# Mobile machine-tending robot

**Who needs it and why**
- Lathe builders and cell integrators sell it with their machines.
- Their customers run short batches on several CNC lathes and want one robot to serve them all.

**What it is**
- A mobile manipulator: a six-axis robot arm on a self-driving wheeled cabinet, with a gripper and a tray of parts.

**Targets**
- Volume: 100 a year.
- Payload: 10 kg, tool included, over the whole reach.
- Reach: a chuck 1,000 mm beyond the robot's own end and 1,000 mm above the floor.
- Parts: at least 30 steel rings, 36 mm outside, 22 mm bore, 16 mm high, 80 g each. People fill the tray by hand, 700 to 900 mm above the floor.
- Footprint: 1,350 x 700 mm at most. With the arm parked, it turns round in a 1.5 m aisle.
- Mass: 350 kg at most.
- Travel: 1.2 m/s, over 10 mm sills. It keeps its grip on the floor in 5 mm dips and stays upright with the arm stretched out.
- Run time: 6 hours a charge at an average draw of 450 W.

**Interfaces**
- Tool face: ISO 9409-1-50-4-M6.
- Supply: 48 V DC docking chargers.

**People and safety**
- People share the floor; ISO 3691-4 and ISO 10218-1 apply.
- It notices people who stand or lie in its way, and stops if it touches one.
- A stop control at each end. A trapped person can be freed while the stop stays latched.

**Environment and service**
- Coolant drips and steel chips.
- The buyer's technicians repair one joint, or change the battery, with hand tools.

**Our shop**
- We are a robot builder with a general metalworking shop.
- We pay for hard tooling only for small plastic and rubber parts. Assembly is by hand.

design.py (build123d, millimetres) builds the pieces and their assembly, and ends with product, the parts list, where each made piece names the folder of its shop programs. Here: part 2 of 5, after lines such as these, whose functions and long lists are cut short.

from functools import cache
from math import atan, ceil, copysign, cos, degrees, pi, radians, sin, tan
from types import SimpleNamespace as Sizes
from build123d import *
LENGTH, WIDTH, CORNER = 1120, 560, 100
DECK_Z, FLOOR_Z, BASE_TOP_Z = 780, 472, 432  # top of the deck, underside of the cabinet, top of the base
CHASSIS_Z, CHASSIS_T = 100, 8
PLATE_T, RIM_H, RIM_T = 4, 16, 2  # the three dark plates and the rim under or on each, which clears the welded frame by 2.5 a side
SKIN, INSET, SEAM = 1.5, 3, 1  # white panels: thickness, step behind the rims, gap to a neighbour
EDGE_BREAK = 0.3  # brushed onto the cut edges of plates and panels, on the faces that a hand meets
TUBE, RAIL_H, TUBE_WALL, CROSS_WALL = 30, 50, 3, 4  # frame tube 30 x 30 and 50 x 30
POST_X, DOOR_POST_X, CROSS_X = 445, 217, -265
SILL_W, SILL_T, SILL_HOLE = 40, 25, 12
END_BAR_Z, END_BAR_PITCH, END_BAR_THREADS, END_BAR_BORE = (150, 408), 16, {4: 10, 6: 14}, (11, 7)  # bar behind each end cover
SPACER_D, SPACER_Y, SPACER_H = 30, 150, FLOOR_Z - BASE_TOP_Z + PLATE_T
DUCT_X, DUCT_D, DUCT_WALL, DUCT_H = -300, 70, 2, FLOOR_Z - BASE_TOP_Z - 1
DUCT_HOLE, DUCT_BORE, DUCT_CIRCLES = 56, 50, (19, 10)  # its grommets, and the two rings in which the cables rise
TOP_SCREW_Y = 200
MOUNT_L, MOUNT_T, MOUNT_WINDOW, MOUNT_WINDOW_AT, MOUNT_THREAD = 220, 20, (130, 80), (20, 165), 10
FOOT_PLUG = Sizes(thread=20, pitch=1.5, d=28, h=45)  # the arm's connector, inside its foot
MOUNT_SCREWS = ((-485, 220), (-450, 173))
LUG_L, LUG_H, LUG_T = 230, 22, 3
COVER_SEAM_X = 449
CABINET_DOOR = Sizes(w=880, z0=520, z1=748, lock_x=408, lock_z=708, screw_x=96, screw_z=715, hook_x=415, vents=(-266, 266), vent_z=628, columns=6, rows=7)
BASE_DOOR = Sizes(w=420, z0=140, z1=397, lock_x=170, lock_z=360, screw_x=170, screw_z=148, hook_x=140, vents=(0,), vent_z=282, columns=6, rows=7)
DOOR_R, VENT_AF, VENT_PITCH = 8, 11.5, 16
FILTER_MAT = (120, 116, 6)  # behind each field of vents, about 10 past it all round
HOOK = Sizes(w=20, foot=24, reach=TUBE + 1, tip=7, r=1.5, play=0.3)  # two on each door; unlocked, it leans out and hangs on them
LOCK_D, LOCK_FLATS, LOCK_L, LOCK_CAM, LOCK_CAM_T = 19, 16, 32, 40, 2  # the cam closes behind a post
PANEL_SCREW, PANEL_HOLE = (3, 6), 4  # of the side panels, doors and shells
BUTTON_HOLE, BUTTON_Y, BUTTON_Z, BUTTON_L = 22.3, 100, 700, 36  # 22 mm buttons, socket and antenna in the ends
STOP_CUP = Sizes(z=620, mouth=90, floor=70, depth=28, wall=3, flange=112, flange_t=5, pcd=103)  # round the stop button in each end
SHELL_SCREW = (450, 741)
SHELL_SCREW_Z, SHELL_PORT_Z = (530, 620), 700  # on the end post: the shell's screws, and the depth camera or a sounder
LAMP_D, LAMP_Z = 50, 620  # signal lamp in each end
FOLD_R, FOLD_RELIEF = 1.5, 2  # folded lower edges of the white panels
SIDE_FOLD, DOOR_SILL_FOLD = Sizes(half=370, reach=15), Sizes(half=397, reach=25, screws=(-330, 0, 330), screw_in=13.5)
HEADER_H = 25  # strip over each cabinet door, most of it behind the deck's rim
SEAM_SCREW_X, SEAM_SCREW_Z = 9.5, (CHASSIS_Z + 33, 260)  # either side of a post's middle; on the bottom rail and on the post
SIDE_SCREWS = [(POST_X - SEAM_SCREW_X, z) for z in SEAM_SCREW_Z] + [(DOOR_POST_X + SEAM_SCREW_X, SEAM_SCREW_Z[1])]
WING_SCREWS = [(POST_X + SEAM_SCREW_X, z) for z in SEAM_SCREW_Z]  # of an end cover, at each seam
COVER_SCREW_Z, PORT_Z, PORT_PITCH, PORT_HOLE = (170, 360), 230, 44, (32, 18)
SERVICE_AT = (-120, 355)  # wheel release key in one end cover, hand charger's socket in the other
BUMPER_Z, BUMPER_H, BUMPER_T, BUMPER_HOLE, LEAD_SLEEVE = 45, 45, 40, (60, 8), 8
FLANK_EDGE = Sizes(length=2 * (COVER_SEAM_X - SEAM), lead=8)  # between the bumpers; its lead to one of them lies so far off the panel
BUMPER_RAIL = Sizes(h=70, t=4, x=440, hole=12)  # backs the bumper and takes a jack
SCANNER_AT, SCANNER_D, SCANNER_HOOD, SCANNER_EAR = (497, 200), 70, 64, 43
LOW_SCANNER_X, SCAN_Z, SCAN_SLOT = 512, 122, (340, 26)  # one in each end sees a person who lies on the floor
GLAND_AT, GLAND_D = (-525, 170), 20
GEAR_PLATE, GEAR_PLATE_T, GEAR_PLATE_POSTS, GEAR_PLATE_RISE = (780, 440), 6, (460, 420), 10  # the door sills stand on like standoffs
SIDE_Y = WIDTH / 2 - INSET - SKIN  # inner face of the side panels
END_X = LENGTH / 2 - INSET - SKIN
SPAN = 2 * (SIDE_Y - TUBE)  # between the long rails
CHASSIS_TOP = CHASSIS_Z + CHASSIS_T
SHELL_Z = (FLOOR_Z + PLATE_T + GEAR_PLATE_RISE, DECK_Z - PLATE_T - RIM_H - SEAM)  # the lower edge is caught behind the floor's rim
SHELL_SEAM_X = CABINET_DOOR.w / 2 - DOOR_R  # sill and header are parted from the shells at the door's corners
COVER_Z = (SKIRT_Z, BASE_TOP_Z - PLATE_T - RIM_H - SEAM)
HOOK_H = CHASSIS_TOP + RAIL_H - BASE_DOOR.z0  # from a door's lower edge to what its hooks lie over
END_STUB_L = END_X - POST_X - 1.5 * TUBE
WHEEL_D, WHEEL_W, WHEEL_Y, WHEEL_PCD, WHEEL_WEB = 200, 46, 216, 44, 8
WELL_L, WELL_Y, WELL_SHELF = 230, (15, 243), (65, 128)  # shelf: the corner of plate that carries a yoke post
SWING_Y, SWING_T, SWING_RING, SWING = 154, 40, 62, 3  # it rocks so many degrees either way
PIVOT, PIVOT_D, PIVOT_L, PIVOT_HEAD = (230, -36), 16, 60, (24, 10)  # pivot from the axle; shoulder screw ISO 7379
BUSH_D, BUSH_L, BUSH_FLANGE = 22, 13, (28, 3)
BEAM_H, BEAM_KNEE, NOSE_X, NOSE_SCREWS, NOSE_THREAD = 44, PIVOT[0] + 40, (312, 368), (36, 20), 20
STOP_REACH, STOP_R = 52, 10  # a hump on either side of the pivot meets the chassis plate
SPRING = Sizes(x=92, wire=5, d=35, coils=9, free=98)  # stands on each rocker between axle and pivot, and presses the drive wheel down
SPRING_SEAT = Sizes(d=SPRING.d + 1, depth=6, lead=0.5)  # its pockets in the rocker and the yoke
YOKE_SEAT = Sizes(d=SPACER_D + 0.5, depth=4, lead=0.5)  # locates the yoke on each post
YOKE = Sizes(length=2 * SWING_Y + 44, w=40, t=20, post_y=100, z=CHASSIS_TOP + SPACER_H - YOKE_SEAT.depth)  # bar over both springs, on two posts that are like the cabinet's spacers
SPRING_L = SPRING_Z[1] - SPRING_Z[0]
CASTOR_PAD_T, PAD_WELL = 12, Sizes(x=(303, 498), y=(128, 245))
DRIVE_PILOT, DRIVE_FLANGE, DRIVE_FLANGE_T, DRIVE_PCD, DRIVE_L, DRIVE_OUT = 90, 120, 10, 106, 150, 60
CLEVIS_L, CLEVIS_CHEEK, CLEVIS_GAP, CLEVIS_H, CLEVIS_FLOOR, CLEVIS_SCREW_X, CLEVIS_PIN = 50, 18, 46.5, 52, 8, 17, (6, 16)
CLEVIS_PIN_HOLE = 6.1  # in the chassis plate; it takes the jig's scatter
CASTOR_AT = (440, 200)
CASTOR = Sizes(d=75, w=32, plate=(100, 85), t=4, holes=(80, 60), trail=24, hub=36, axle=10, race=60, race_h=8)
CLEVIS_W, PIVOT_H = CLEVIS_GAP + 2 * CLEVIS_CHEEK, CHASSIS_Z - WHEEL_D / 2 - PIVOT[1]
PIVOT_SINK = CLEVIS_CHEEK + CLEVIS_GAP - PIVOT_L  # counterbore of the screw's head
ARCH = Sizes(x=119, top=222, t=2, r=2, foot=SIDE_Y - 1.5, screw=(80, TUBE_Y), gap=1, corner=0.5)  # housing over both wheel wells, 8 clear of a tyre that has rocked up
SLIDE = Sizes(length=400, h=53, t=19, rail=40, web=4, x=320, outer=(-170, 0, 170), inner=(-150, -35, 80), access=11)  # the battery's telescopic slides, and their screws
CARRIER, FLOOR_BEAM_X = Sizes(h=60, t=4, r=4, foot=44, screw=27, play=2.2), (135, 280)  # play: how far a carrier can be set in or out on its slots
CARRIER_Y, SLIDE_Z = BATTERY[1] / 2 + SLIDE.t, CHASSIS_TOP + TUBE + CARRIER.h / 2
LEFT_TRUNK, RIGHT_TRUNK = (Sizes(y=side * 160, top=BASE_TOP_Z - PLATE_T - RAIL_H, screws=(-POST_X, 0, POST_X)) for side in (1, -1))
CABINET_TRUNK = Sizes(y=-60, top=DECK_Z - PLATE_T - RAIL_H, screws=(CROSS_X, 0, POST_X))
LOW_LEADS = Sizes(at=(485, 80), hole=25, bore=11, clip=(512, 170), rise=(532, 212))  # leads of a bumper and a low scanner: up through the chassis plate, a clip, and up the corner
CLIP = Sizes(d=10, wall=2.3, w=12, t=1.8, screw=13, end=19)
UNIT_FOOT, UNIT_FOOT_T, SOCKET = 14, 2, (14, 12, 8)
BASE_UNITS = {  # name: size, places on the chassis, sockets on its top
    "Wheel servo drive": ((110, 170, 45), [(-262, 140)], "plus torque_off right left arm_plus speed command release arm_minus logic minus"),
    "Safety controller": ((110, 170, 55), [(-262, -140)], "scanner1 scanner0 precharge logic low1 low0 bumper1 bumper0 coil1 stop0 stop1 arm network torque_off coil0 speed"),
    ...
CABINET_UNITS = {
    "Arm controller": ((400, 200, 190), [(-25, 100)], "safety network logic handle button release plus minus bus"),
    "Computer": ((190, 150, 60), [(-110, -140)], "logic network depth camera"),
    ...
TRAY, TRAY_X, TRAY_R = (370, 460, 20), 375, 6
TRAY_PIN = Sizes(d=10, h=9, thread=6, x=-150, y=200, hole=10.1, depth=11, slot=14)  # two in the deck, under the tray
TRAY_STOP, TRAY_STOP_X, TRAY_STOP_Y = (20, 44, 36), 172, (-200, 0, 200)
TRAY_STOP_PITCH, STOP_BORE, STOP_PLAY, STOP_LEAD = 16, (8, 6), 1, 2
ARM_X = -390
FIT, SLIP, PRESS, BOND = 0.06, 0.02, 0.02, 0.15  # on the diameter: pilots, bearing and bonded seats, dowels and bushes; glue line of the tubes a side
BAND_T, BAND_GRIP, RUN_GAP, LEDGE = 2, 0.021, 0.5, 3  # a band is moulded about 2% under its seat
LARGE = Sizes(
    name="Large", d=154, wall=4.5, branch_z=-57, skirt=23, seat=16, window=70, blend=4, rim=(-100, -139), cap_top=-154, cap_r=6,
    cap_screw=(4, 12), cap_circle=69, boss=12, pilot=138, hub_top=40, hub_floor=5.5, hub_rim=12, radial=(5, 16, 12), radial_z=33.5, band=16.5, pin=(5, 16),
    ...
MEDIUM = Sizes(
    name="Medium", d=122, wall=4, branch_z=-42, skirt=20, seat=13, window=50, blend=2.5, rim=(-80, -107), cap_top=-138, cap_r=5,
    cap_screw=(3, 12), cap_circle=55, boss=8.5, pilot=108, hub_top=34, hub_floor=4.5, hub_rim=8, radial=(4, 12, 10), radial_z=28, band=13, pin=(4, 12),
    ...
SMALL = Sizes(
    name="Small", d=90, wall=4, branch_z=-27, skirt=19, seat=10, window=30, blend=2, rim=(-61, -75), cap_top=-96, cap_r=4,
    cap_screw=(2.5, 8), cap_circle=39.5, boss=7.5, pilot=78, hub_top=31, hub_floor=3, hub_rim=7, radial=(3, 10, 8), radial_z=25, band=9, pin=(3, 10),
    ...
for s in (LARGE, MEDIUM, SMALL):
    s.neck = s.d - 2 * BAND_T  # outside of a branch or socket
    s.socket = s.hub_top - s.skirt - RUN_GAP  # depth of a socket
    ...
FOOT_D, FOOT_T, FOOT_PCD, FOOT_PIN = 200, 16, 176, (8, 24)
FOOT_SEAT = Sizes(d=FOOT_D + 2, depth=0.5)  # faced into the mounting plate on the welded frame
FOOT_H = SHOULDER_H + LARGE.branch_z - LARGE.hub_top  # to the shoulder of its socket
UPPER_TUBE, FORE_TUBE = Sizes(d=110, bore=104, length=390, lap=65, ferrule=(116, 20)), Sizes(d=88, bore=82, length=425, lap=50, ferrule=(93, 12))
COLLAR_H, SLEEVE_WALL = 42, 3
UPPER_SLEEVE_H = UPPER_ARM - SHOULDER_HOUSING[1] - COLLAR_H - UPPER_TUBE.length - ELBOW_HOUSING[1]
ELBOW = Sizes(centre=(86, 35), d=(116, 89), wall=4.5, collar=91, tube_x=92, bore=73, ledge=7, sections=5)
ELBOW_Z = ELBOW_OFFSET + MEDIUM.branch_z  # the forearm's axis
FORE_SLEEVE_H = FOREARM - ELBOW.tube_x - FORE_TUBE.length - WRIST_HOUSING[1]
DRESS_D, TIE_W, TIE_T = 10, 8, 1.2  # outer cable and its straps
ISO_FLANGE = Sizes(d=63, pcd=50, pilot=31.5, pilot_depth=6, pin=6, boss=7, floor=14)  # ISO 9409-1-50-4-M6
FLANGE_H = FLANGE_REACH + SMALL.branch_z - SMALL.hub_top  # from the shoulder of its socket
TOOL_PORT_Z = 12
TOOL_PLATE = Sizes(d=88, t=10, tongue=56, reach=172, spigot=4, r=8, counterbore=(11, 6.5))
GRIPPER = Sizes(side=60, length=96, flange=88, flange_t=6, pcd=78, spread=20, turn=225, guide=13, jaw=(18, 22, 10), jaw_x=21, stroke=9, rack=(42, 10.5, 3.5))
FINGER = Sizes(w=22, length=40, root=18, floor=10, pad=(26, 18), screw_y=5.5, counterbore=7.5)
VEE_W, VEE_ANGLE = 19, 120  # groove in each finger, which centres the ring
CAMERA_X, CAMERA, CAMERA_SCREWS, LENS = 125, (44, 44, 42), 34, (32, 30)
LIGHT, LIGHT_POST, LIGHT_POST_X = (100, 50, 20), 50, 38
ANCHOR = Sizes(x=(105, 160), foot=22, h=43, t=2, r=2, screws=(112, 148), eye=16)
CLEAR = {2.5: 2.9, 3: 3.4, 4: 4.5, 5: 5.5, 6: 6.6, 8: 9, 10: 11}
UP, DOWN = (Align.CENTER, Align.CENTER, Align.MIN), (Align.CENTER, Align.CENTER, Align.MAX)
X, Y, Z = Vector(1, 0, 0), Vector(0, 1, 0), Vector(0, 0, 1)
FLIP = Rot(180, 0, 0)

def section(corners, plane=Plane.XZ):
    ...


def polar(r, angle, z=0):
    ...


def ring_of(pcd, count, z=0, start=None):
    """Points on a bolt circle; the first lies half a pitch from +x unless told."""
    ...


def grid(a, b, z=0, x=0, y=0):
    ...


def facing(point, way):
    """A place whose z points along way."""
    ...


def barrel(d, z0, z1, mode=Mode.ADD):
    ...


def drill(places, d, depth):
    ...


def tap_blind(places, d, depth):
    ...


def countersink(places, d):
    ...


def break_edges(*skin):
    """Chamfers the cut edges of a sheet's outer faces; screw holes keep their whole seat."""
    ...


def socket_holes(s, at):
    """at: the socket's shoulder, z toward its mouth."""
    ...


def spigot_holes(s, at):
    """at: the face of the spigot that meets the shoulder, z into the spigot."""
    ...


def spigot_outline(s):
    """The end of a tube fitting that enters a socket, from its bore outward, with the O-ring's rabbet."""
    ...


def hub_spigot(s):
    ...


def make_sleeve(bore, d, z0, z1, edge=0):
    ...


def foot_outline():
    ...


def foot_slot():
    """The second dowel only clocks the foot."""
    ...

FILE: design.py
def make_foot():
    with BuildPart() as foot:
        revolve(section(foot_outline()), Axis.Z)
        drill(ring_of(FOOT_PCD, 4, FOOT_T), CLEAR[10], FOOT_T)
        drill([(FOOT_PCD / 2, 0, FOOT_T)], FOOT_PIN[0] + SLIP, FOOT_T)
        extrude(foot_slot(), FOOT_T, mode=Mode.SUBTRACT)
        socket_holes(LARGE, Pos(0, 0, FOOT_H))
    return foot.part


def tube_end(tube, z):
    """The rest of a fitting's outline: the spigot that is bonded into a carbon tube from height z."""
    r = tube.bore / 2 - BOND
    return [(r, z), (r, z + tube.lap, 1), (r - SLEEVE_WALL, z + tube.lap, 0.5)]


def collar_outline():
    s, tube, z = LARGE, UPPER_TUBE, LARGE.socket + RUN_GAP
    bore = tube.bore / 2 - BOND - SLEEVE_WALL
    return spigot_outline(s) + [(s.d / 2, z, 0.5), (s.d / 2, z + 6), (s.d / 2 - 4, z + 12), (tube.ferrule[0] / 2 + 2, COLLAR_H - 3), (tube.ferrule[0] / 2, COLLAR_H)] + tube_end(tube, COLLAR_H) + [
        (bore, COLLAR_H - 6), (s.pilot / 2 - s.hub_rim, z + 4)]


def make_shoulder_collar():
    """Flares from the upper arm's tube to the shoulder's branch."""
    with BuildPart() as collar:
        revolve(section(collar_outline()), Axis.Z)
        spigot_holes(LARGE, Location())
    return collar.part


def sleeve_outline(s, tube, height, d):
    z = s.socket + RUN_GAP
    return spigot_outline(s) + [(d / 2, z, 0.5), (d / 2, height, 0.3)] + tube_end(tube, height) + [(tube.bore / 2 - BOND - SLEEVE_WALL, z + 8), (s.pilot / 2 - s.hub_rim, z + 2)]


UPPER_SLEEVE = (MEDIUM, UPPER_TUBE, UPPER_SLEEVE_H, MEDIUM.neck)
FORE_SLEEVE = (SMALL, FORE_TUBE, FORE_SLEEVE_H, SMALL.d)


def make_end_sleeve(s, tube, height, d):
    with BuildPart() as sleeve:
        revolve(section(sleeve_outline(s, tube, height, d)), Axis.Z)
        spigot_holes(s, Location())
    return sleeve.part


def ferrule_outline(tube):
    bore, (d, length) = tube.d / 2 + 0.1, tube.ferrule
    return [(bore, 0, 0.5), (d / 2, 0, 0.5), (d / 2, length, 0.5), (bore, length, 0.5)]


def make_ferrule(tube):
    """Hoop that keeps the end of a carbon tube from splitting."""
    with BuildPart() as ferrule:
        revolve(section(ferrule_outline(tube)), Axis.Z)
    return ferrule.part


def make_carbon_tube(tube):
    return make_sleeve(tube.bore, tube.d, 0, tube.length, 0.3)


def elbow_bend(inset=0):
    """A tapering quarter bend between two ellipses about one centre."""
    (x, z), (wide, narrow) = ELBOW.centre, ELBOW.d
    with BuildPart() as bend:
        for k in range(ELBOW.sections):
            a = pi / 2 * k / (ELBOW.sections - 1)
            outer = Vector(x - (x + wide / 2 - inset) * cos(a), 0, z + (ELBOW_Z + narrow / 2 - z - inset) * sin(a))
            inner = Vector(x - (x - wide / 2 + inset) * cos(a), 0, z + (ELBOW_Z - narrow / 2 - z + inset) * sin(a))
            across = (inner - outer).normalized()
            with BuildSketch(Plane((outer + inner) / 2, x_dir=across, z_dir=across.cross(Y))):
                Circle((inner - outer).length / 2)
        sweep(path=Edge.make_ellipse(x, ELBOW_Z - z, Plane((x, 0, z), x_dir=-X, z_dir=Y), 0, 90), multisection=True)
    return bend.part


def elbow_skin(stock=0):
    s, (x, z) = MEDIUM, ELBOW.centre
    with BuildPart() as skin:
        add(elbow_bend())
        barrel(s.neck, s.skirt + RUN_GAP - stock, z)
        with Locations(facing((x, 0, ELBOW_Z), X)):
            Cylinder(ELBOW.collar / 2, ELBOW.tube_x - x + stock / 2, align=UP)
            Cylinder(FORE_TUBE.bore / 2 - BOND + stock / 2, ELBOW.tube_x - x + FORE_TUBE.lap + stock, align=UP)
    return skin.part


def elbow_room(past=5):
    s, x = MEDIUM, ELBOW.centre[0]
    with BuildPart() as room:
        add(elbow_bend(ELBOW.wall))
        split(bisect_by=Plane.XY.offset(s.hub_top + ELBOW.ledge), keep=Keep.TOP)  # the shoulder on which the hub stops
        barrel(s.pilot - 2 * LEDGE, s.skirt - past, s.hub_top + ELBOW.ledge + 1)
        with Locations(facing((x - 3, 0, ELBOW_Z), X)):
            Cylinder(ELBOW.bore / 2, ELBOW.tube_x - x + 3 + FORE_TUBE.lap + past, align=UP)
    return room.part


def make_elbow():
    """Cast bend from the elbow joint's hub to the forearm's tube."""
    s = MEDIUM
    with BuildPart() as elbow:
        add(elbow_skin())
        add(elbow_room(), mode=Mode.SUBTRACT)
        with Locations(hub_spigot(s)):
            Cylinder(s.pilot / 2, s.socket, align=UP, mode=Mode.SUBTRACT)
            with Locations((0, 0, s.socket)):
                Cone(s.pilot / 2, s.pilot / 2 + 0.5, 0.5, align=DOWN, mode=Mode.SUBTRACT)
        socket_holes(s, hub_spigot(s))
    return elbow.part


def make_cable_tie(d, cable=DRESS_D + 1, width=TIE_W, head_angle=180):
    """Drawn closed round a tube and a cable, which lies at +x."""
    with BuildPart() as tie:
        for grow, mode in ((TIE_T, Mode.ADD), (0, Mode.SUBTRACT)):
            r, small, apart = d / 2 + grow, cable / 2 + grow, (d + cable) / 2
            touch = 90 - degrees(atan((r - small) / (apart**2 - (r - small) ** 2) ** 0.5))
            with BuildSketch():
                Circle(r)
                with Locations((apart, 0)):
                    Circle(small)
                Polygon(polar(r, -touch), polar(small, -touch) + X * apart, polar(small, touch) + X * apart, polar(r, touch), align=None)
            extrude(amount=width / 2, both=True, mode=mode)
        with PolarLocations(d / 2 + TIE_T / 2, 1, head_angle):
            Box(width / 2 + 1, width + 1, width + 2, align=(Align.MIN, Align.CENTER, Align.CENTER))
    return tie.part


# ================================================================ tool
def tool_flange_outline():
    s, f = SMALL, ISO_FLANGE
    room, floor = s.pilot / 2 - LEDGE, FLANGE_H - f.floor
    return [(s.pilot / 2, -s.socket, 0.5), (s.neck / 2, -s.socket), (s.neck / 2, FLANGE_H - f.boss, 2), (f.d / 2, FLANGE_H - f.boss), (f.d / 2, FLANGE_H, 0.5), (f.pilot / 2, FLANGE_H, 0.5),
            (f.pilot / 2, FLANGE_H - f.pilot_depth), (10, FLANGE_H - f.pilot_depth), (10, floor), (room, floor), (room, 0, 0.3), (s.pilot / 2, 0)]


def tool_port_place():
    return facing((0, SMALL.neck / 2, TOOL_PORT_Z), Y)


def make_tool_flange():
    """Its face is ISO 9409-1-50-4-M6; z = 0 at the shoulder of its socket."""
    f = ISO_FLANGE
    with BuildPart() as flange:
        revolve(section(tool_flange_outline()), Axis.Z)
        drill(ring_of(f.pcd, 4, FLANGE_H), 6, f.floor)
        drill([(f.pcd / 2, 0, FLANGE_H)], f.pin, f.floor)
        drill([tool_port_place()], 8, 8)
        socket_holes(SMALL, FLIP)
    return flange.part


def gripper_screw_points(z, turn=GRIPPER.turn):
    return [polar(GRIPPER.pcd / 2, turn + side + spread, z) for side in (90, 270) for spread in (-GRIPPER.spread, GRIPPER.spread)]


def light_post_points(z):
    return [Vector(CAMERA_X + side * LIGHT_POST_X, 0, z) for side in (-1, 1)]


def camera_screw_points(z):
    return [Vector(CAMERA_X + side * CAMERA_SCREWS / 2, side * CAMERA_SCREWS / 2, z) for side in (-1, 1)]


def anchor_screw_points(z):
    return [Vector(x, 0, z) for x in ANCHOR.screws]


def tool_plate_outline():
    p = TOOL_PLATE
    with BuildSketch() as outline:
        Circle(p.d / 2)
        Rectangle(p.reach, p.tongue, align=(Align.MIN, Align.CENTER))
        fillet(outline.vertices().filter_by(lambda v: abs(v.Y) > 1), p.r)
    return outline.sketch


def make_tool_plate():
    """Carries the gripper on the flange's axis, and camera and light beside it."""
    p, f = TOOL_PLATE, ISO_FLANGE
    with BuildPart() as plate:
        extrude(tool_plate_outline(), p.t)
        revolve(section([(0, 0), (0, -p.spigot), ((f.pilot - FIT) / 2, -p.spigot, 0.5), ((f.pilot - FIT) / 2, 0)]), Axis.Z)
        drill(ring_of(f.pcd, 4, p.t), CLEAR[6], p.t)
        drill(ring_of(f.pcd, 4, p.t), *p.counterbore)
        drill([(f.pcd / 2, 0, p.t)], f.pin - PRESS, p.t)
        drill(gripper_screw_points(p.t), 5, p.t)
        drill(light_post_points(p.t) + anchor_screw_points(p.t), 4, p.t)
        drill(camera_screw_points(p.t), CLEAR[3], p.t)
    return plate.part


def make_gripper():
    """Electric parallel gripper; its jaws slide along x in the guide at its end."""
    g = GRIPPER
    with BuildPart() as body:
        barrel(g.flange, 0, g.flange_t)
        with BuildSketch():
            RectangleRounded(g.side, g.side, 12)
        extrude(amount=g.length - g.guide)
        with Locations((0, 0, g.length)):
            Box(g.side + 18, g.jaw[1] + 16, g.guide, align=DOWN)
            Box(g.side + 18, g.jaw[1] + 0.2, g.jaw[2] - 3.9, align=DOWN, mode=Mode.SUBTRACT)
            with Locations((0, 0, 4 - g.jaw[2])):  # room of the two racks
                Box(g.side + 12, g.jaw[1] + 0.2, g.rack[2] + 0.6, align=DOWN, mode=Mode.SUBTRACT)
        drill(gripper_screw_points(g.flange_t, 0), CLEAR[5], g.flange_t)
        with Locations(facing((0, g.side / 2, 45), Y)):  # socket of its lead
            Cylinder(5, 10, align=UP)
    return body.part


def finger_screw_points(z):
    return [Vector(0, side * FINGER.screw_y, z) for side in (-1, 1)]


def make_jaw():
    with BuildPart() as jaw:
        Box(*GRIPPER.jaw, align=DOWN)
        with Locations((3, GRIPPER.jaw[1] / 2, -GRIPPER.jaw[2])):  # its rack, beside the other jaw's
            Box(6, GRIPPER.rack[1], 0.5, align=Align.MAX)
            with Locations((0, 0, -0.5)):
                Box(*GRIPPER.rack, align=Align.MAX)
        drill(finger_screw_points(0), 4, 8)
    return jaw.part


def finger_outline():
    """Seen from the side, gripping toward -x."""
    f = FINGER
    inner, back = -f.root / 2, f.pad[0] - f.root / 2
    with BuildSketch() as outline:
        Polygon((inner, 0), (-inner, 0), (-inner, f.length - f.pad[1] - 8), (back, f.length - f.pad[1]), (back, f.length), (inner, f.length), align=None)
        fillet(outline.vertices().filter_by(lambda v: v.Y > 0 and v.X > 0), 5)
    return outline.sketch


def vee_depth():
    return VEE_W / 2 / tan(radians(VEE_ANGLE / 2))


def make_finger():
    f = FINGER
    with BuildPart() as finger:
        extrude(Plane.XZ * finger_outline(), f.w / 2, both=True)
        extrude(section([(-f.root / 2, -VEE_W / 2), (vee_depth() - f.root / 2, 0), (-f.root / 2, VEE_W / 2)], Plane.XY), f.length, mode=Mode.SUBTRACT)
        drill(finger_screw_points(f.length), CLEAR[4], f.length)
        drill(finger_screw_points(f.length), f.counterbore, f.length - f.floor)
    return finger.part


def make_camera():
    with BuildPart() as camera:
        Box(*CAMERA, align=UP)
        chamfer(camera.edges().filter_by(Axis.Z), 3)
        barrel(LENS[0], CAMERA[2], CAMERA[2] + LENS[1])
        barrel(LENS[0] - 6, CAMERA[2] + LENS[1] - 2, CAMERA[2] + LENS[1], Mode.SUBTRACT)
        drill([Pos(p - X * CAMERA_X) * FLIP for p in camera_screw_points(0)], 3, 8)
    return camera.part


def make_ring_light():
    d, bore, h = LIGHT
    with BuildPart() as light:
        revolve(section([(bore / 2, 0), (d / 2, 0, 2), (d / 2, h, 2), (d / 2 - 6, h), (bore / 2, 8)]), Axis.Z)
        points = [p - X * CAMERA_X for p in light_post_points(h)]
        drill(points, CLEAR[4], h)
        drill(points, 8, h - 4)
    return light.part


def anchor_wing():
    """The upright part of the cable anchor, as (x, height)."""
    a = ANCHOR
    return [(a.x[0], 0), (a.x[1], 0), (a.x[1], a.h), (a.x[1] - a.eye - 8, a.h), (a.x[0], 12)]


def anchor_eye():
    return (ANCHOR.x[1] - ANCHOR.eye + 2, ANCHOR.h - ANCHOR.eye)


def make_grommet(hole, bore, panel):
    """z = 0 in the middle of its groove."""
    r, lip, half = hole / 2, hole / 2 + 2.5, panel / 2
    with BuildPart() as grommet:
        revolve(section([(bore / 2, -half - 2), (lip, -half - 2, 1), (lip, -half), (r, -half), (r, half), (lip, half), (lip, half + 2, 1), (bore / 2, half + 2)]), Axis.Z)
    return grommet.part


def make_cable_anchor():
    """Angle on the tool plate; the outer cable passes its eye. z = 0 on the plate, the wing stands at +y."""
    a = ANCHOR
    with BuildPart() as anchor:
        with BuildSketch(Plane.YZ.offset(a.x[0])) as profile:
            Polygon((-a.foot / 2, 0), (a.foot / 2 + a.t, 0), (a.foot / 2 + a.t, a.h), (a.foot / 2, a.h), (a.foot / 2, a.t), (-a.foot / 2, a.t), align=None)
            fillet(profile.vertices().sort_by_distance((a.foot / 2, a.t, 0))[0], a.r)
            fillet(profile.vertices().sort_by_distance((a.foot / 2 + a.t, 0, 0))[0], a.r + a.t)
        extrude(amount=a.x[1] - a.x[0])
        extrude(section(anchor_wing()), a.foot, both=True, mode=Mode.INTERSECT)
        drill(anchor_screw_points(a.t), CLEAR[4], a.t)
        drill([facing((anchor_eye()[0], a.foot / 2 + a.t, anchor_eye()[1]), Y)], a.eye, a.t)
    return anchor.part


# ================================================================ frame and plates
def plan(inset=0):
    """The body's outline from above."""
    with BuildSketch() as outline:
        RectangleRounded(LENGTH - 2 * inset, WIDTH - 2 * inset, CORNER - inset)
    return outline.sketch


def spacer_points(z=0):
    return grid(2 * POST_X, 2 * SPACER_Y, z)


def top_screw_points(xs, z=0):
    return [Vector(x, side * TOP_SCREW_Y, z) for x in xs for side in (-1, 1)]


def mount_screw_points(z=0):
    return [Vector(x, side * y, z) for x, y in MOUNT_SCREWS for side in (-1, 1)]


def scanner_places(z=0):
    return [Rot(0, 0, turn) * Pos(*SCANNER_AT, z) for turn in (0, 180)]


def low_scanner_places(z=0):
    return [Rot(0, 0, turn) * Pos(LOW_SCANNER_X, 0, z) for turn in (0, 180)]


def low_lead_places(at, z=0):
    return [Rot(0, 0, turn) * Pos(*at, z) for turn in (0, 180)]


def clip_screw_points(z=0):
    return [(at * Pos(CLIP.screw, 0, 0)).position for at in low_lead_places(LOW_LEADS.clip, z)]


def door_sill_screw_points(side, z=0):
    return [Vector(x, side * (SIDE_Y - DOOR_SILL_FOLD.screw_in), z) for x in DOOR_SILL_FOLD.screws]


def scanner_screw_points(places):
    return [(at * Pos(0, side * SCANNER_EAR, 0)).position for at in places for side in (-1, 1)]


def tray_pin_points(z=0, x=0):
    return [Vector(x + TRAY_PIN.x, side * TRAY_PIN.y, z) for side in (-1, 1)]


def tray_stop_screw_points(z=0, x=0, ys=(0,)):
    return [Vector(x, y + side * TRAY_STOP_PITCH / 2, z) for y in ys for side in (-1, 1)]


def deck_threads():
    return {4: tray_stop_screw_points(0, TRAY_X + TRAY_STOP_X, TRAY_STOP_Y), TRAY_PIN.thread: tray_pin_points(0, TRAY_X)}


def deck_screw_points(z=0):
    return top_screw_points((0, POST_X), z) + mount_screw_points(z)


def castor_screw_points(end, side, z=0):
    return grid(*CASTOR.holes, z, end * CASTOR_AT[0], side * CASTOR_AT[1])


def clevis_screw_points(z=0, x=0, y=0):
    return grid(2 * CLEVIS_SCREW_X, CLEVIS_GAP + CLEVIS_CHEEK, z, x, y)


def clevis_pin_points(z=0, x=0, y=0):
    return [Vector(x + end * CLEVIS_SCREW_X, y, z) for end in (-1, 1)]


def unit_screw_points(size, z=0, x=0, y=0):
    """Two screws for a small unit, four for a large one."""
    across = size[0] + UNIT_FOOT
    return grid(across, size[1] - 24, z, x, y) if size[1] > 160 else [Vector(x + side * across / 2, y, z) for side in (-1, 1)]


def units_screw_points(units, z=0):
    return [p for size, places, _ in units.values() for at in places for p in unit_screw_points(size, z, *at)]


def chassis_holes():
    """Tapped holes by thread, the dowel holes of the pivot brackets, and the low scanners' screw holes."""
    screws, pins = ([p for side in (-1, 1) for p in points(0, PIVOT[0], side * SWING_Y)] for points in (clevis_screw_points, clevis_pin_points))
    tapped = {4: units_screw_points(BASE_UNITS), 5: clip_screw_points(), 6: screws, 8: castor_screw_points(-1, -1) + castor_screw_points(-1, 1)}
    return tapped, [p + Z * CHASSIS_T for p in pins], scanner_screw_points(low_scanner_places(CHASSIS_T))


def cut_tapped(tapped, z):
    for d, points in tapped.items():
        drill([p + Z * z for p in points], d, z)


def wheel_wells():
    end, (inner, outer), (x, y) = WELL_L / 2, WELL_Y, WELL_SHELF
    with BuildSketch() as wells:
        Polygon((-end, inner), (x, inner), (x, y), (end, y), (end, outer), (-end, outer), align=None)
        fillet(wells.vertices(), 10)
        mirror(about=Plane.XZ)
    return wells.sketch


def chassis_blank():
    with BuildSketch() as blank:
        add(plan(INSET + SKIN + 0.5))
        add(wheel_wells(), mode=Mode.SUBTRACT)
        with Locations(*[(sum(PAD_WELL.x) / 2, side * sum(PAD_WELL.y) / 2) for side in (-1, 1)]):  # wells of the rocking castors
            RectangleRounded(PAD_WELL.x[1] - PAD_WELL.x[0], PAD_WELL.y[1] - PAD_WELL.y[0], 6, mode=Mode.SUBTRACT)
        with Locations(*low_scanner_places()):
            Circle(SCANNER_HOOD / 2 + 1, mode=Mode.SUBTRACT)
        with Locations(*low_lead_places(LOW_LEADS.at)):
            Circle(LOW_LEADS.hole / 2, mode=Mode.SUBTRACT)
    return blank.sketch


def make_chassis_plate():
    tapped, pins, clear = chassis_holes()
    with BuildPart() as plate:
        extrude(chassis_blank(), CHASSIS_T)
        break_edges(*plate.faces().filter_by(Axis.Z))
        cut_tapped(tapped, CHASSIS_T)
        drill(pins, CLEVIS_PIN_HOLE, CHASSIS_T)
        drill(clear, CLEAR[4], CHASSIS_T)
    return plate.part


def plate_blank(holes):
    with BuildSketch() as blank:
        add(plan())
        for d, points in holes:
            with Locations(*points):
                Circle(d / 2, mode=Mode.SUBTRACT)
    return blank.sketch


def base_top_blank():
    return plate_blank([(SCANNER_HOOD + 2, [at.position for at in scanner_places()]), (SPACER_D + 12, spacer_points()), (DUCT_HOLE, [(DUCT_X, 0)])])


def base_top_screw_points(z=0):
    return top_screw_points((-POST_X, 0, POST_X), z) + scanner_screw_points(scanner_places(z))


def make_base_top():
    with BuildPart() as plate:
        extrude(base_top_blank(), PLATE_T)
        break_edges(plate.faces().sort_by(Axis.Z)[-1])
        drill(base_top_screw_points(PLATE_T), CLEAR[4], PLATE_T)
        countersink(base_top_screw_points(PLATE_T), 4)
    return plate.part


def floor_blank():
    return plate_blank([(SILL_HOLE, spacer_points()), (DUCT_HOLE, [(DUCT_X, 0)])])


def floor_threads():
    return grid(*GEAR_PLATE_POSTS, PLATE_T) + door_sill_screw_points(-1, PLATE_T) + door_sill_screw_points(1, PLATE_T)


def make_cabinet_floor():
    with BuildPart() as plate:
        extrude(floor_blank(), PLATE_T)
        break_edges(plate.faces().sort_by(Axis.Z)[0])
        drill(floor_threads(), 4, PLATE_T)
    return plate.part


def deck_blank():
    return plate_blank([(FOOT_D + 2, [(ARM_X, 0)]), (GLAND_D + 0.5, [GLAND_AT])])


def make_deck():
    with BuildPart() as plate:
        extrude(deck_blank(), PLATE_T)
        break_edges(plate.faces().sort_by(Axis.Z)[-1])
        drill(deck_screw_points(PLATE_T), CLEAR[4], PLATE_T)
        countersink(deck_screw_points(PLATE_T), 4)
        cut_tapped(deck_threads(), PLATE_T)
    return plate.part


def wrap(inset, t):
    """A band of thickness t inside the body's outline."""
    with BuildSketch() as band:
        add(plan(inset))
        add(plan(inset + t), mode=Mode.SUBTRACT)
    return band.sketch


def make_rim():
    """Half of the flat bar round a dark plate; the halves meet in the middle of each end."""
    with BuildPart() as rim:
        extrude(wrap(0, RIM_T), RIM_H)
        split(bisect_by=Plane.XZ, keep=Keep.TOP)
    return rim.part

TUBES = {  # height of the section, length, and tapped holes as (thread, along, across, face)
    "Bottom rail": (RAIL_H, 2 * POST_X + TUBE, [(3, side * x, z - CHASSIS_TOP - RAIL_H / 2, -Y) for x, z in (SIDE_SCREWS[0], WING_SCREWS[0], (BASE_DOOR.screw_x, BASE_DOOR.screw_z)) for side in (-1, 1)]
                    + [(4, side * ARCH.screw[0], 0, Z) for side in (-1, 1)]),
    "Base top rail": (RAIL_H, 2 * POST_X + TUBE, []),
    "Cabinet rail": (RAIL_H, 2 * POST_X + TUBE, [(3, side * SHELL_SCREW[0], SHELL_SCREW[1] - (DECK_Z - PLATE_T - RAIL_H / 2), -Y) for side in (-1, 1)]),
    "Cross rail": (RAIL_H, SPAN, [(4, side * y, 0, face) for y, face in ((TOP_SCREW_Y, Z), (LEFT_TRUNK.y, -Z), (CABINET_TRUNK.y, -Z)) for side in (-1, 1)]),
    "Floor beam": (TUBE, SPAN, [(6, side * (CARRIER_Y + CARRIER.screw), 0, Z) for side in (-1, 1)]),
    "Door rest": (TUBE, CABINET_DOOR.z0 + HOOK_H - FLOOR_Z - PLATE_T, []),
}
BASE_POST_Z = (CHASSIS_TOP + RAIL_H, BASE_TOP_Z - PLATE_T - RAIL_H)
TUBES["Base post"] = (TUBE, BASE_POST_Z[1] - BASE_POST_Z[0], [(3, SEAM_SCREW_Z[1] - sum(BASE_POST_Z) / 2, side * SEAM_SCREW_X, -Y) for side in (-1, 1)])
CABINET_POST_Z = (FLOOR_Z + PLATE_T, DECK_Z - PLATE_T - RAIL_H)
TUBES["Cabinet post"] = (TUBE, CABINET_POST_Z[1] - CABINET_POST_Z[0], [])
CABINET_END_Z = (FLOOR_Z + PLATE_T, DECK_Z - PLATE_T)
END_POST_THREADS = [(PANEL_SCREW[0], z) for z in SHELL_SCREW_Z] + [(4, SHELL_PORT_Z + side * PORT_PITCH / 2) for side in (-1, 1)]
TUBES["Cabinet end post"] = (TUBE, CABINET_END_Z[1] - CABINET_END_Z[0], [(d, z - sum(CABINET_END_Z) / 2, 0, -Y) for d, z in END_POST_THREADS])


def tube_wall(name):
    return CROSS_WALL if name == "Cross rail" else TUBE_WALL


def tube_holes(name):
    h, _, holes = TUBES[name]
    return [(d, Vector(along, -TUBE / 2, across) if face == -Y else Vector(along, across) + face * h / 2, face) for d, along, across, face in holes]


def make_tube(name):
    """A length of frame tube along x, centred; its tapped holes look to -y, up or down."""
    (h, length, _), wall = TUBES[name], tube_wall(name)
    with BuildPart() as tube:
        with BuildSketch(Plane.YZ):
            RectangleRounded(TUBE, h, wall + 1)
            RectangleRounded(TUBE - 2 * wall, h - 2 * wall, 1, mode=Mode.SUBTRACT)
        extrude(amount=length / 2, both=True)
        for d, point, face in tube_holes(name):
            drill([facing(point, face)], d, wall + 0.5)
    return tube.part


def stub_screw_places(x):
    return [facing((x, 0, END_BAR_Z[1] - TUBE / 2 + side * END_BAR_PITCH / 2), X) for side in (-1, 1)]


def make_end_stub():
    """Stands out from the middle of an outer cross rail; x = 0 on its free end."""
    with BuildPart() as stub:
        with Locations((-END_STUB_L / 2, 0, END_BAR_Z[1])):
            Box(END_STUB_L, TUBE, TUBE, align=DOWN)
        tap_blind(stub_screw_places(0), 6, END_BAR_THREADS[6])
    return stub.part


def end_bar_threads():
    return [facing((TUBE, 0, z), X) for z in (*COVER_SCREW_Z, PORT_Z - PORT_PITCH / 2, PORT_Z + PORT_PITCH / 2)]


def make_end_bar():
    """Hangs on its stub and carries an end cover. It ends above the low scanner's view, and the battery slides out once it is off."""
    with BuildPart() as bar:
        with Locations((TUBE / 2, 0, END_BAR_Z[0])):
            Box(TUBE, TUBE, END_BAR_Z[1] - END_BAR_Z[0], align=UP)
        tap_blind(end_bar_threads(), 4, END_BAR_THREADS[4])
        drill(stub_screw_places(TUBE), CLEAR[6], TUBE)
        drill(stub_screw_places(TUBE), *END_BAR_BORE)
    return bar.part


def bumper_lead_place():
    return facing((END_X - 0.5, BUMPER_HOLE[0], BUMPER_Z + BUMPER_H / 2 - CHASSIS_Z), X)


def make_bumper_rail():
    """Flat bar on edge under each end of the chassis plate; z = 0 on that plate's underside."""
    with BuildPart() as rail:
        extrude(wrap(INSET + SKIN + 0.5, BUMPER_RAIL.t), -BUMPER_RAIL.h)
        split(bisect_by=Plane.YZ.offset(BUMPER_RAIL.x), keep=Keep.TOP)
        drill([bumper_lead_place()], BUMPER_RAIL.hole, BUMPER_RAIL.t)
    return rail.part


def slide_points(xs, z):
    return [Vector(x, 0, z) for x in xs]


def folded(corners, t, r, plane):
    """Section of a sheet that is bent at each inner corner of a line; the metal lies to the line's left."""
    points = [Vector(*corner) for corner in corners]
    lefts = [Z.cross(b - a).normalized() * t for a, b in zip(points, points[1:])]
    other = [points[0] + lefts[0]] + [p + a + b for p, a, b in zip(points[1:], lefts, lefts[1:])] + [points[-1] + lefts[-1]]
    with BuildSketch(plane) as profile:
        Polygon(*points, *other[::-1], align=None)
        for near, far, a, b in zip(points[1:], other[1:], lefts, lefts[1:]):
            outer, inner = (near, far) if a.cross(b).Z > 0 else (far, near)
            fillet(profile.sketch_local.vertices().sort_by_distance(inner)[0], r)
            fillet(profile.sketch_local.vertices().sort_by_distance(outer)[0], r + t)
    return profile.sketch


def carrier_slots():
    """Across the foot, over the floor beams; at both ends, so that one piece serves left and right."""
    with BuildSketch() as slots:
        with Locations(*[(end * (x - SLIDE.x), CARRIER.screw) for x in FLOOR_BEAM_X for end in (-1, 1)]):
            SlotCenterToCenter(2 * CARRIER.play, CLEAR[6], rotation=90)
    return slots.sketch


def make_slide_carrier():
    """Angle that a battery slide is screwed to, at y = 0; its foot is screwed down last, where the pack has put it."""
    c = CARRIER
    with BuildPart() as carrier:
        extrude(folded([(0, c.h), (0, 0), (c.foot, 0)], c.t, c.r, Plane.YZ), SLIDE.length / 2, both=True)
        extrude(carrier_slots(), c.t, mode=Mode.SUBTRACT)
        drill([facing((x, c.t, c.h / 2), Y) for x in SLIDE.outer], CLEAR[5], c.t)
    return carrier.part


def make_sill():
    with BuildPart() as sill:
        Box(SPAN, SILL_W, SILL_T, align=UP)
        drill([(side * SPACER_Y, 0, SILL_T) for side in (-1, 1)], SILL_HOLE, SILL_T)
    return sill.part


def spacer_outline():
    return [(5, 0), (SPACER_D / 2, 0, 1), (SPACER_D / 2, SPACER_H, 1), (5, SPACER_H)]


def make_spacer():
    with BuildPart() as spacer:
        revolve(section(spacer_outline()), Axis.Z)
    return spacer.part


def make_duct():
    return make_sleeve(DUCT_D - 2 * DUCT_WALL, DUCT_D, 0, DUCT_H)


def mount_blank():
    with BuildSketch() as blank:
        RectangleRounded(MOUNT_L, SPAN, 2)
        with Locations(*[(MOUNT_WINDOW_AT[0], side * MOUNT_WINDOW_AT[1]) for side in (-1, 1)]):
            RectangleRounded(*MOUNT_WINDOW, 20, mode=Mode.SUBTRACT)
    return blank.sketch


def mount_deck_points():
    return [p - X * ARM_X for p in mount_screw_points(MOUNT_T)]


def make_arm_mount():
    with BuildPart() as plate:
        extrude(mount_blank(), MOUNT_T)
        barrel(FOOT_SEAT.d, MOUNT_T - FOOT_SEAT.depth, MOUNT_T, Mode.SUBTRACT)
        drill(ring_of(FOOT_PCD, 4, MOUNT_T), 10, MOUNT_T)
        drill([(0, 0, MOUNT_T)], FOOT_PLUG.thread, MOUNT_T)
        tap_blind(mount_deck_points(), 4, MOUNT_THREAD)
        drill(ring_of(FOOT_PCD, 2, MOUNT_T, 0), FOOT_PIN[0] - PRESS, MOUNT_T)
    return plate.part


def lug_blank():
    with BuildSketch() as blank:
        Rectangle(LUG_L, LUG_H, align=(Align.CENTER, Align.MAX))
    return blank.sketch


def lug_holes():
    return [Vector(side * CABINET_DOOR.screw_x, CABINET_DOOR.screw_z - CABINET_POST_Z[1]) for side in (-1, 1)]


def make_door_lug():
    with BuildPart() as lug:
        extrude(lug_blank(), LUG_T)
        cut_tapped({3: lug_holes()}, LUG_T)
    return lug.part


def gear_plate_blank():
    with BuildSketch() as blank:
        RectangleRounded(*GEAR_PLATE, 10)
        with Locations((DUCT_X, 0)):
            RectangleRounded(DUCT_D + 30, DUCT_D + 30, 15, mode=Mode.SUBTRACT)
        with Locations(*grid(*GEAR_PLATE_POSTS)):
            Circle(CLEAR[4] / 2 + 0.25, mode=Mode.SUBTRACT)
    return blank.sketch


def make_equipment_plate():
    with BuildPart() as plate:
        extrude(gear_plate_blank(), GEAR_PLATE_T)
        cut_tapped({4: units_screw_points(CABINET_UNITS)}, GEAR_PLATE_T)
    return plate.part


# ================================================================ panels
def door_outline(door, gap=0):
    with BuildSketch() as outline:
        with Locations((0, (door.z0 + door.z1) / 2)):
            RectangleRounded(door.w + 2 * gap, door.z1 - door.z0 + 2 * gap, DOOR_R + gap)
    return outline.sketch


def lock_section(play=0):
    """The barrel of a cam lock, with the two flats that keep it from turning."""
    with BuildSketch() as barrel_section:
        Circle((LOCK_D + play) / 2)
        Rectangle(2 * LOCK_D, LOCK_FLATS + play, mode=Mode.INTERSECT)
    return barrel_section.sketch


def door_face(door):
    """x along the body and y upward, as it stands in the side."""
    with BuildSketch() as face:
        add(door_outline(door))
        with Locations(*[(side * door.lock_x, door.lock_z) for side in (-1, 1)]):
            add(lock_section(0.3), mode=Mode.SUBTRACT)
        with Locations(*[(side * door.screw_x, door.screw_z) for side in (-1, 1)]):
            Circle(PANEL_HOLE / 2, mode=Mode.SUBTRACT)
    return face.sketch


def vent_points(door):
    return [(x + (column - (door.columns - 1) / 2 + (row % 2 - 0.5) / 2) * VENT_PITCH, door.vent_z + (row - (door.rows - 1) / 2) * VENT_PITCH * sin(pi / 3))
            for x in door.vents for row in range(door.rows) for column in range(door.columns)]


def vent_cell():
    with BuildSketch() as cell:
        RegularPolygon(VENT_AF / 2, 6, major_radius=False, rotation=30)
    return cell.sketch


def door_blank(door):
    with BuildSketch() as blank:
        add(door_face(door))
        with Locations(*vent_points(door)):
            add(vent_cell(), mode=Mode.SUBTRACT)
    return blank.sketch


def make_door(door):
    with BuildPart() as vent:  # one cell, with its broken edge
        extrude(vent_cell(), SKIN - EDGE_BREAK)
        extrude(vent.faces().sort_by(Axis.Z)[-1], EDGE_BREAK, taper=-45)
    with BuildPart() as panel:
        extrude(door_face(door), SKIN)
        break_edges(panel.faces().sort_by(Axis.Z)[-1])
        with Locations(*vent_points(door)):
            add(vent.part, mode=Mode.SUBTRACT)
    return panel.part


def make_filter_mat():
    """Stuck inside a door, over its vents; the door lies at z = 0."""
    with BuildPart() as mat:
        Box(*FILTER_MAT, align=DOWN)
    return mat.part


def make_door_hook():
    """Spot welded inside a door, which lies at x = 0; its shelf's underside is z = 0."""
    h, t = HOOK, SKIN
    with BuildPart() as hook:
        with BuildSketch(Plane.XZ) as profile:
            Polygon((0, h.foot), (0, 0), (h.reach, 0), (h.reach, -h.tip), (h.reach + t, -h.tip), (h.reach + t, t), (t, t), (t, h.foot), align=None)
            for x, z, r in ((0, 0, h.r + t), (t, t, h.r), (h.reach, 0, h.r), (h.reach + t, t, h.r + t)):
                fillet(profile.sketch_local.vertices().sort_by_distance((x, z, 0))[0], r)
        extrude(amount=h.w / 2, both=True)
    return hook.part


def relieved(blank, edge, fold):
    """A panel's face without the stretch of its lower edge that is folded."""
    with BuildSketch() as face:
        add(blank)
        with Locations((0, edge)):
            Rectangle(2 * fold.half, 2 * (FOLD_R + SKIN), mode=Mode.SUBTRACT)
        with Locations(*[(end * (fold.half + FOLD_RELIEF / 2), edge) for end in (-1, 1)]):
            SlotOverall(2 * (FOLD_R + SKIN + FOLD_RELIEF), FOLD_RELIEF, rotation=90, mode=Mode.SUBTRACT)
    return face.sketch


def fold_section(edge, fold):
    return folded([(edge, -fold.reach), (edge, SKIN), (edge + 2 * (FOLD_R + SKIN), SKIN)][::-1], SKIN, FOLD_R, Plane.YZ)


def side_panel_holes():
    return [(side * x, z) for x, z in SIDE_SCREWS for side in (-1, 1)]


def side_panel_blank():
    with BuildSketch() as blank:
        with Locations((0, sum(COVER_Z) / 2)):
            RectangleRounded(2 * COVER_SEAM_X - SEAM, COVER_Z[1] - COVER_Z[0], 1)
        add(door_outline(BASE_DOOR, SEAM), mode=Mode.SUBTRACT)
        with Locations(*side_panel_holes()):
            Circle(PANEL_HOLE / 2, mode=Mode.SUBTRACT)
    return relieved(blank.sketch, COVER_Z[0], SIDE_FOLD)


def make_side_panel():
    """Its folded lower edge carries it past the door's opening."""
    with BuildPart() as panel:
        extrude(side_panel_blank(), SKIN)
        extrude(fold_section(COVER_Z[0], SIDE_FOLD), SIDE_FOLD.half, both=True)
        break_edges(*panel.faces().filter_by(lambda face: face.area > SKIN * face.outer_wire().length / 2))  # both sides, as fingers reach under the skirt
    return panel.part


def strip_blank(z0, z1):
    """Between the two cabinet shells."""
    with BuildSketch() as blank:
        with Locations((0, (z0 + z1) / 2)):
            Rectangle(2 * SHELL_SEAM_X - SEAM, z1 - z0)
    return blank.sketch


def door_sill_blank():
    return relieved(strip_blank(SHELL_Z[0], CABINET_DOOR.z0 - SEAM), SHELL_Z[0], DOOR_SILL_FOLD)


def make_door_sill():
    """Angle under a cabinet door; its flange is screwed to three standoffs on the floor."""
    fold = DOOR_SILL_FOLD
    with BuildPart() as sill:
        extrude(door_sill_blank(), SKIN)
        break_edges(sill.faces().sort_by(Axis.Z)[-1])
        extrude(fold_section(SHELL_Z[0], fold), fold.half, both=True)
        drill([facing((x, SHELL_Z[0] + SKIN, -fold.screw_in), Y) for x in fold.screws], CLEAR[4] + 0.5, SKIN)
    return sill.part


def door_header_blank():
    return strip_blank(CABINET_DOOR.z1 + SEAM, CABINET_DOOR.z1 + SEAM + HEADER_H)


def make_door_header():
    """Bonded to the cabinet's rail along its whole length."""
    with BuildPart() as header:
        extrude(door_header_blank(), SKIN)
        break_edges(header.faces().sort_by(Axis.Z)[-1])
    return header.part


def cup_screw_points(z=0):
    return ring_of(STOP_CUP.pcd, 3, z, -90)


def shell_end_holes():
    """(diameter, y, height) in the end of a cabinet shell."""
    cup = [(STOP_CUP.mouth, -BUTTON_Y, STOP_CUP.z)] + [(PANEL_HOLE, p.X - BUTTON_Y, STOP_CUP.z + p.Y) for p in cup_screw_points()]
    fittings = [(BUTTON_HOLE, y, z) for y, z in ((-BUTTON_Y, BUTTON_Z), (BUTTON_Y, BUTTON_Z), (BUTTON_Y, LAMP_Z))]
    return cup + fittings + [(d + 1, 0, z) for d, z in END_POST_THREADS] + [(PORT_HOLE[1], PORT_HOLE[0], SHELL_PORT_Z)]


def stop_cup_outline():
    c = STOP_CUP
    back, under = -c.depth - c.wall, -SKIN - c.flange_t
    return [(BUTTON_HOLE / 2, back), (c.floor / 2 + c.wall, back, 1), (c.mouth / 2 + 1, under), (c.flange / 2, under, 0.5), (c.flange / 2, -SKIN), (c.mouth / 2, -SKIN), (c.floor / 2, -c.depth), (BUTTON_HOLE / 2, -c.depth)]


def make_stop_cup():
    """Sinks a stop button behind the bumper's face; its head still stands out for a palm. z = 0 on the shell's outside."""
    with BuildPart() as cup:
        revolve(section(stop_cup_outline()), Axis.Z)
        drill(cup_screw_points(-SKIN), PANEL_SCREW[0], STOP_CUP.flange_t)
    return cup.part


def wing_places(screws):
    """On the outside of both wings of a shell or an end cover."""
    return [facing((x, side * (SIDE_Y + SKIN), z), Y * side) for x, z in screws for side in (-1, 1)]


def outer_skin(faces):
    """Of a shell or an end cover: its end, its two corners and its two wings."""
    outline = plan(INSET).wire()
    return [face for face in faces if all(outline.distance_to((v.X, v.Y, 0)) < 0.01 for v in face.vertices())]


def make_cabinet_shell():
    """One end of the cabinet with its two rolled corners, as far as the doors."""
    with BuildPart() as shell:
        with Locations((0, 0, SHELL_Z[0])):
            add(extrude(wrap(INSET, SKIN), SHELL_Z[1] - SHELL_Z[0], mode=Mode.PRIVATE))
        split(bisect_by=Plane.YZ.offset(SHELL_SEAM_X + SEAM / 2), keep=Keep.TOP)
        extrude(Plane.XZ * door_outline(CABINET_DOOR, SEAM), WIDTH, both=True, mode=Mode.SUBTRACT)
        drill(wing_places([SHELL_SCREW]), PANEL_HOLE, SKIN)
        for d, y, z in shell_end_holes():
            drill([facing((LENGTH / 2, y, z), X)], d, 5)
        break_edges(*outer_skin(shell.faces()))
    return shell.part


def cover_holes():
    """(diameter, y, height) in the end of a base cover."""
    screws = [(CLEAR[4] + 0.5, 0, at.position.Z) for at in end_bar_threads()]
    return screws + [(PORT_HOLE[1], PORT_HOLE[0], PORT_Z), (BUMPER_HOLE[1], BUMPER_HOLE[0], BUMPER_Z + BUMPER_H / 2), (BUTTON_HOLE, *SERVICE_AT)]


def scan_slot():
    """The low scanner sees 150 degrees through it: the whole width from the bumper's face on."""
    with BuildSketch() as slot:
        with Locations((0, SCAN_Z)):
            RectangleRounded(*SCAN_SLOT, 5)
    return slot.sketch


def make_end_cover():
    with BuildPart() as cover:
        with Locations((0, 0, COVER_Z[0])):
            add(extrude(wrap(INSET, SKIN), COVER_Z[1] - COVER_Z[0], mode=Mode.PRIVATE))
        split(bisect_by=Plane.YZ.offset(COVER_SEAM_X + SEAM / 2), keep=Keep.TOP)
        for d, y, z in cover_holes():
            drill([facing((LENGTH / 2, y, z), X)], d, 5)
        drill(wing_places(WING_SCREWS), PANEL_HOLE, SKIN)
        extrude(Plane.YZ * scan_slot(), LENGTH, mode=Mode.SUBTRACT)
        break_edges(*outer_skin(cover.faces()))
    return cover.part


def make_bumper():
    """Switching edge round each end of the base."""
    with BuildPart() as bumper:
        extrude(wrap(INSET - BUMPER_T, BUMPER_T), BUMPER_H)
        chamfer([e for face in bumper.faces().filter_by(Axis.Z) for e in face.outer_wire().edges()], 6)
        split(bisect_by=Plane.YZ.offset(LENGTH / 2 - CORNER + 5), keep=Keep.TOP)
        with Locations(facing((END_X + SKIN, BUMPER_HOLE[0], BUMPER_H / 2), -X)):  # sleeve of its lead, through the cover
            Cylinder(BUMPER_HOLE[1] / 2 - 0.5, LEAD_SLEEVE, align=UP)
    return bumper.part


def make_flank_edge():
    """Switching edge along a side panel, whose outside lies at y = 0."""
    with BuildPart() as edge:
        Box(FLANK_EDGE.length, BUMPER_T, BUMPER_H, align=(Align.CENTER, Align.MAX, Align.MIN))
        chamfer(edge.edges().filter_by(Axis.X).group_by(Axis.Y)[0], 6)
    return edge.part


# ================================================================ running gear
def swing_outline():
    """x along the body and y upward, from the axle."""
    (x, y), nose = PIVOT, CHASSIS_Z - WHEEL_D / 2
    low, high = y - BEAM_H / 2, y + BEAM_H / 2
    hump = y + (PIVOT_H - STOP_R - STOP_REACH * sin(radians(SWING))) / cos(radians(SWING))
    with BuildSketch() as outline:
        Circle(SWING_RING)
        Polygon((0, low), (BEAM_KNEE, low), (NOSE_X[1], y), (NOSE_X[1], nose), (NOSE_X[0], nose), (NOSE_X[0], high), (0, high), align=None)
        with Locations((x - STOP_REACH, hump), (x + STOP_REACH, hump)):
            Circle(STOP_R)
        fillet(outline.vertices().filter_by(lambda v: 0 < v.X and abs(v.Y - nose) > 1), 10)
        fillet(outline.vertices().filter_by(lambda v: v.X > x and abs(v.Y - nose) < 1), 3)
    return outline.sketch


def nose_screw_places():
    return [facing((p.X, CHASSIS_Z - WHEEL_D / 2, p.Y), Y) for p in grid(*NOSE_SCREWS, 0, sum(NOSE_X) / 2, SWING_T / 2)]


def cut_seats(places, size):
    """Shallow pockets with a lead-in, for a spring or a yoke post."""
    drill(places, size.d, size.depth)
    with Locations(*places):
        Cone(size.d / 2, size.d / 2 + size.lead, size.lead, align=DOWN, mode=Mode.SUBTRACT)


def swing_seat_place():
    return facing((SPRING.x, PIVOT[1] + BEAM_H / 2, SWING_T / 2), Y)


def make_swing_arm():
    """A rocker: the wheel drive sits in its ring, a spring on its back, and a castor on its nose."""
    with BuildPart() as arm:
        extrude(swing_outline(), SWING_T)
        drill([(0, 0, SWING_T)], DRIVE_PILOT, SWING_T)
        drill([(*PIVOT, SWING_T)], BUSH_D, SWING_T)
        drill(ring_of(DRIVE_PCD, 6, SWING_T), 6, SWING_T)
        tap_blind(nose_screw_places(), 8, NOSE_THREAD)
        cut_seats([swing_seat_place()], SPRING_SEAT)
    return arm.part


def make_wheel_spring():
    """Compression spring with closed and ground ends, as long as it is on a level floor."""
    return make_sleeve(SPRING.d - 2 * SPRING.wire, SPRING.d, 0, SPRING_L)


def yoke_points(y, z=0, x=0):
    return [Vector(x, side * y, z) for side in (-1, 1)]


def make_spring_yoke():
    """Seats the upper ends of both wheel springs; z = 0 on its underside."""
    with BuildPart() as yoke:
        Box(YOKE.w, YOKE.length, YOKE.t, align=UP)
        cut_seats([facing(p, -Z) for p in yoke_points(SWING_Y)], SPRING_SEAT)
        cut_seats([facing(p, -Z) for p in yoke_points(YOKE.post_y)], YOKE_SEAT)
        drill(yoke_points(YOKE.post_y, YOKE.t), CLEAR[10], YOKE.t)
    return yoke.part


def pad_screw_points(z=0, side=1):
    return grid(*NOSE_SCREWS, z, sum(NOSE_X) / 2, side * SWING_Y)


def castor_pad_blank():
    a, b, c, d = grid(*CASTOR.plate, 0, *CASTOR_AT)
    inner, outer = SWING_Y - SWING_T / 2, SWING_Y + SWING_T / 2
    with BuildSketch() as blank:
        Polygon((NOSE_X[0], inner), (NOSE_X[1], inner), a, b, c, d, (NOSE_X[0], outer), align=None)
        fillet(blank.vertices(), 6)
    return blank.sketch


def make_castor_pad():
    """Reaches from the left swing arm's nose over its castor; on the right it is turned over."""
    with BuildPart() as pad:
        extrude(castor_pad_blank(), CASTOR_PAD_T)
        cut_tapped({8: castor_screw_points(1, 1)}, CASTOR_PAD_T)
        drill(pad_screw_points(CASTOR_PAD_T), CLEAR[8], CASTOR_PAD_T)
    return pad.part


def make_pivot_bracket():
    """Hangs under the chassis plate, which lies at z = 0."""
    with BuildPart() as bracket:
        Box(CLEVIS_L, CLEVIS_W, CLEVIS_H, align=UP)
        with Locations((0, 0, CLEVIS_FLOOR)):
            Box(CLEVIS_L, CLEVIS_GAP, CLEVIS_H, align=UP, mode=Mode.SUBTRACT)
        drill([facing((0, -CLEVIS_W / 2, PIVOT_H), -Y)], PIVOT_D, CLEVIS_CHEEK)
        drill([facing((0, -CLEVIS_W / 2, PIVOT_H), -Y)], PIVOT_HEAD[0] + 1, PIVOT_SINK)
        drill([facing((0, CLEVIS_W / 2, PIVOT_H), Y)], 12, CLEVIS_CHEEK)
        drill(clevis_screw_points(CLEVIS_H), CLEAR[6], CLEVIS_H)
        drill(clevis_pin_points(CLEVIS_FLOOR), CLEVIS_PIN[0] - PRESS, CLEVIS_FLOOR)
    return bracket.part
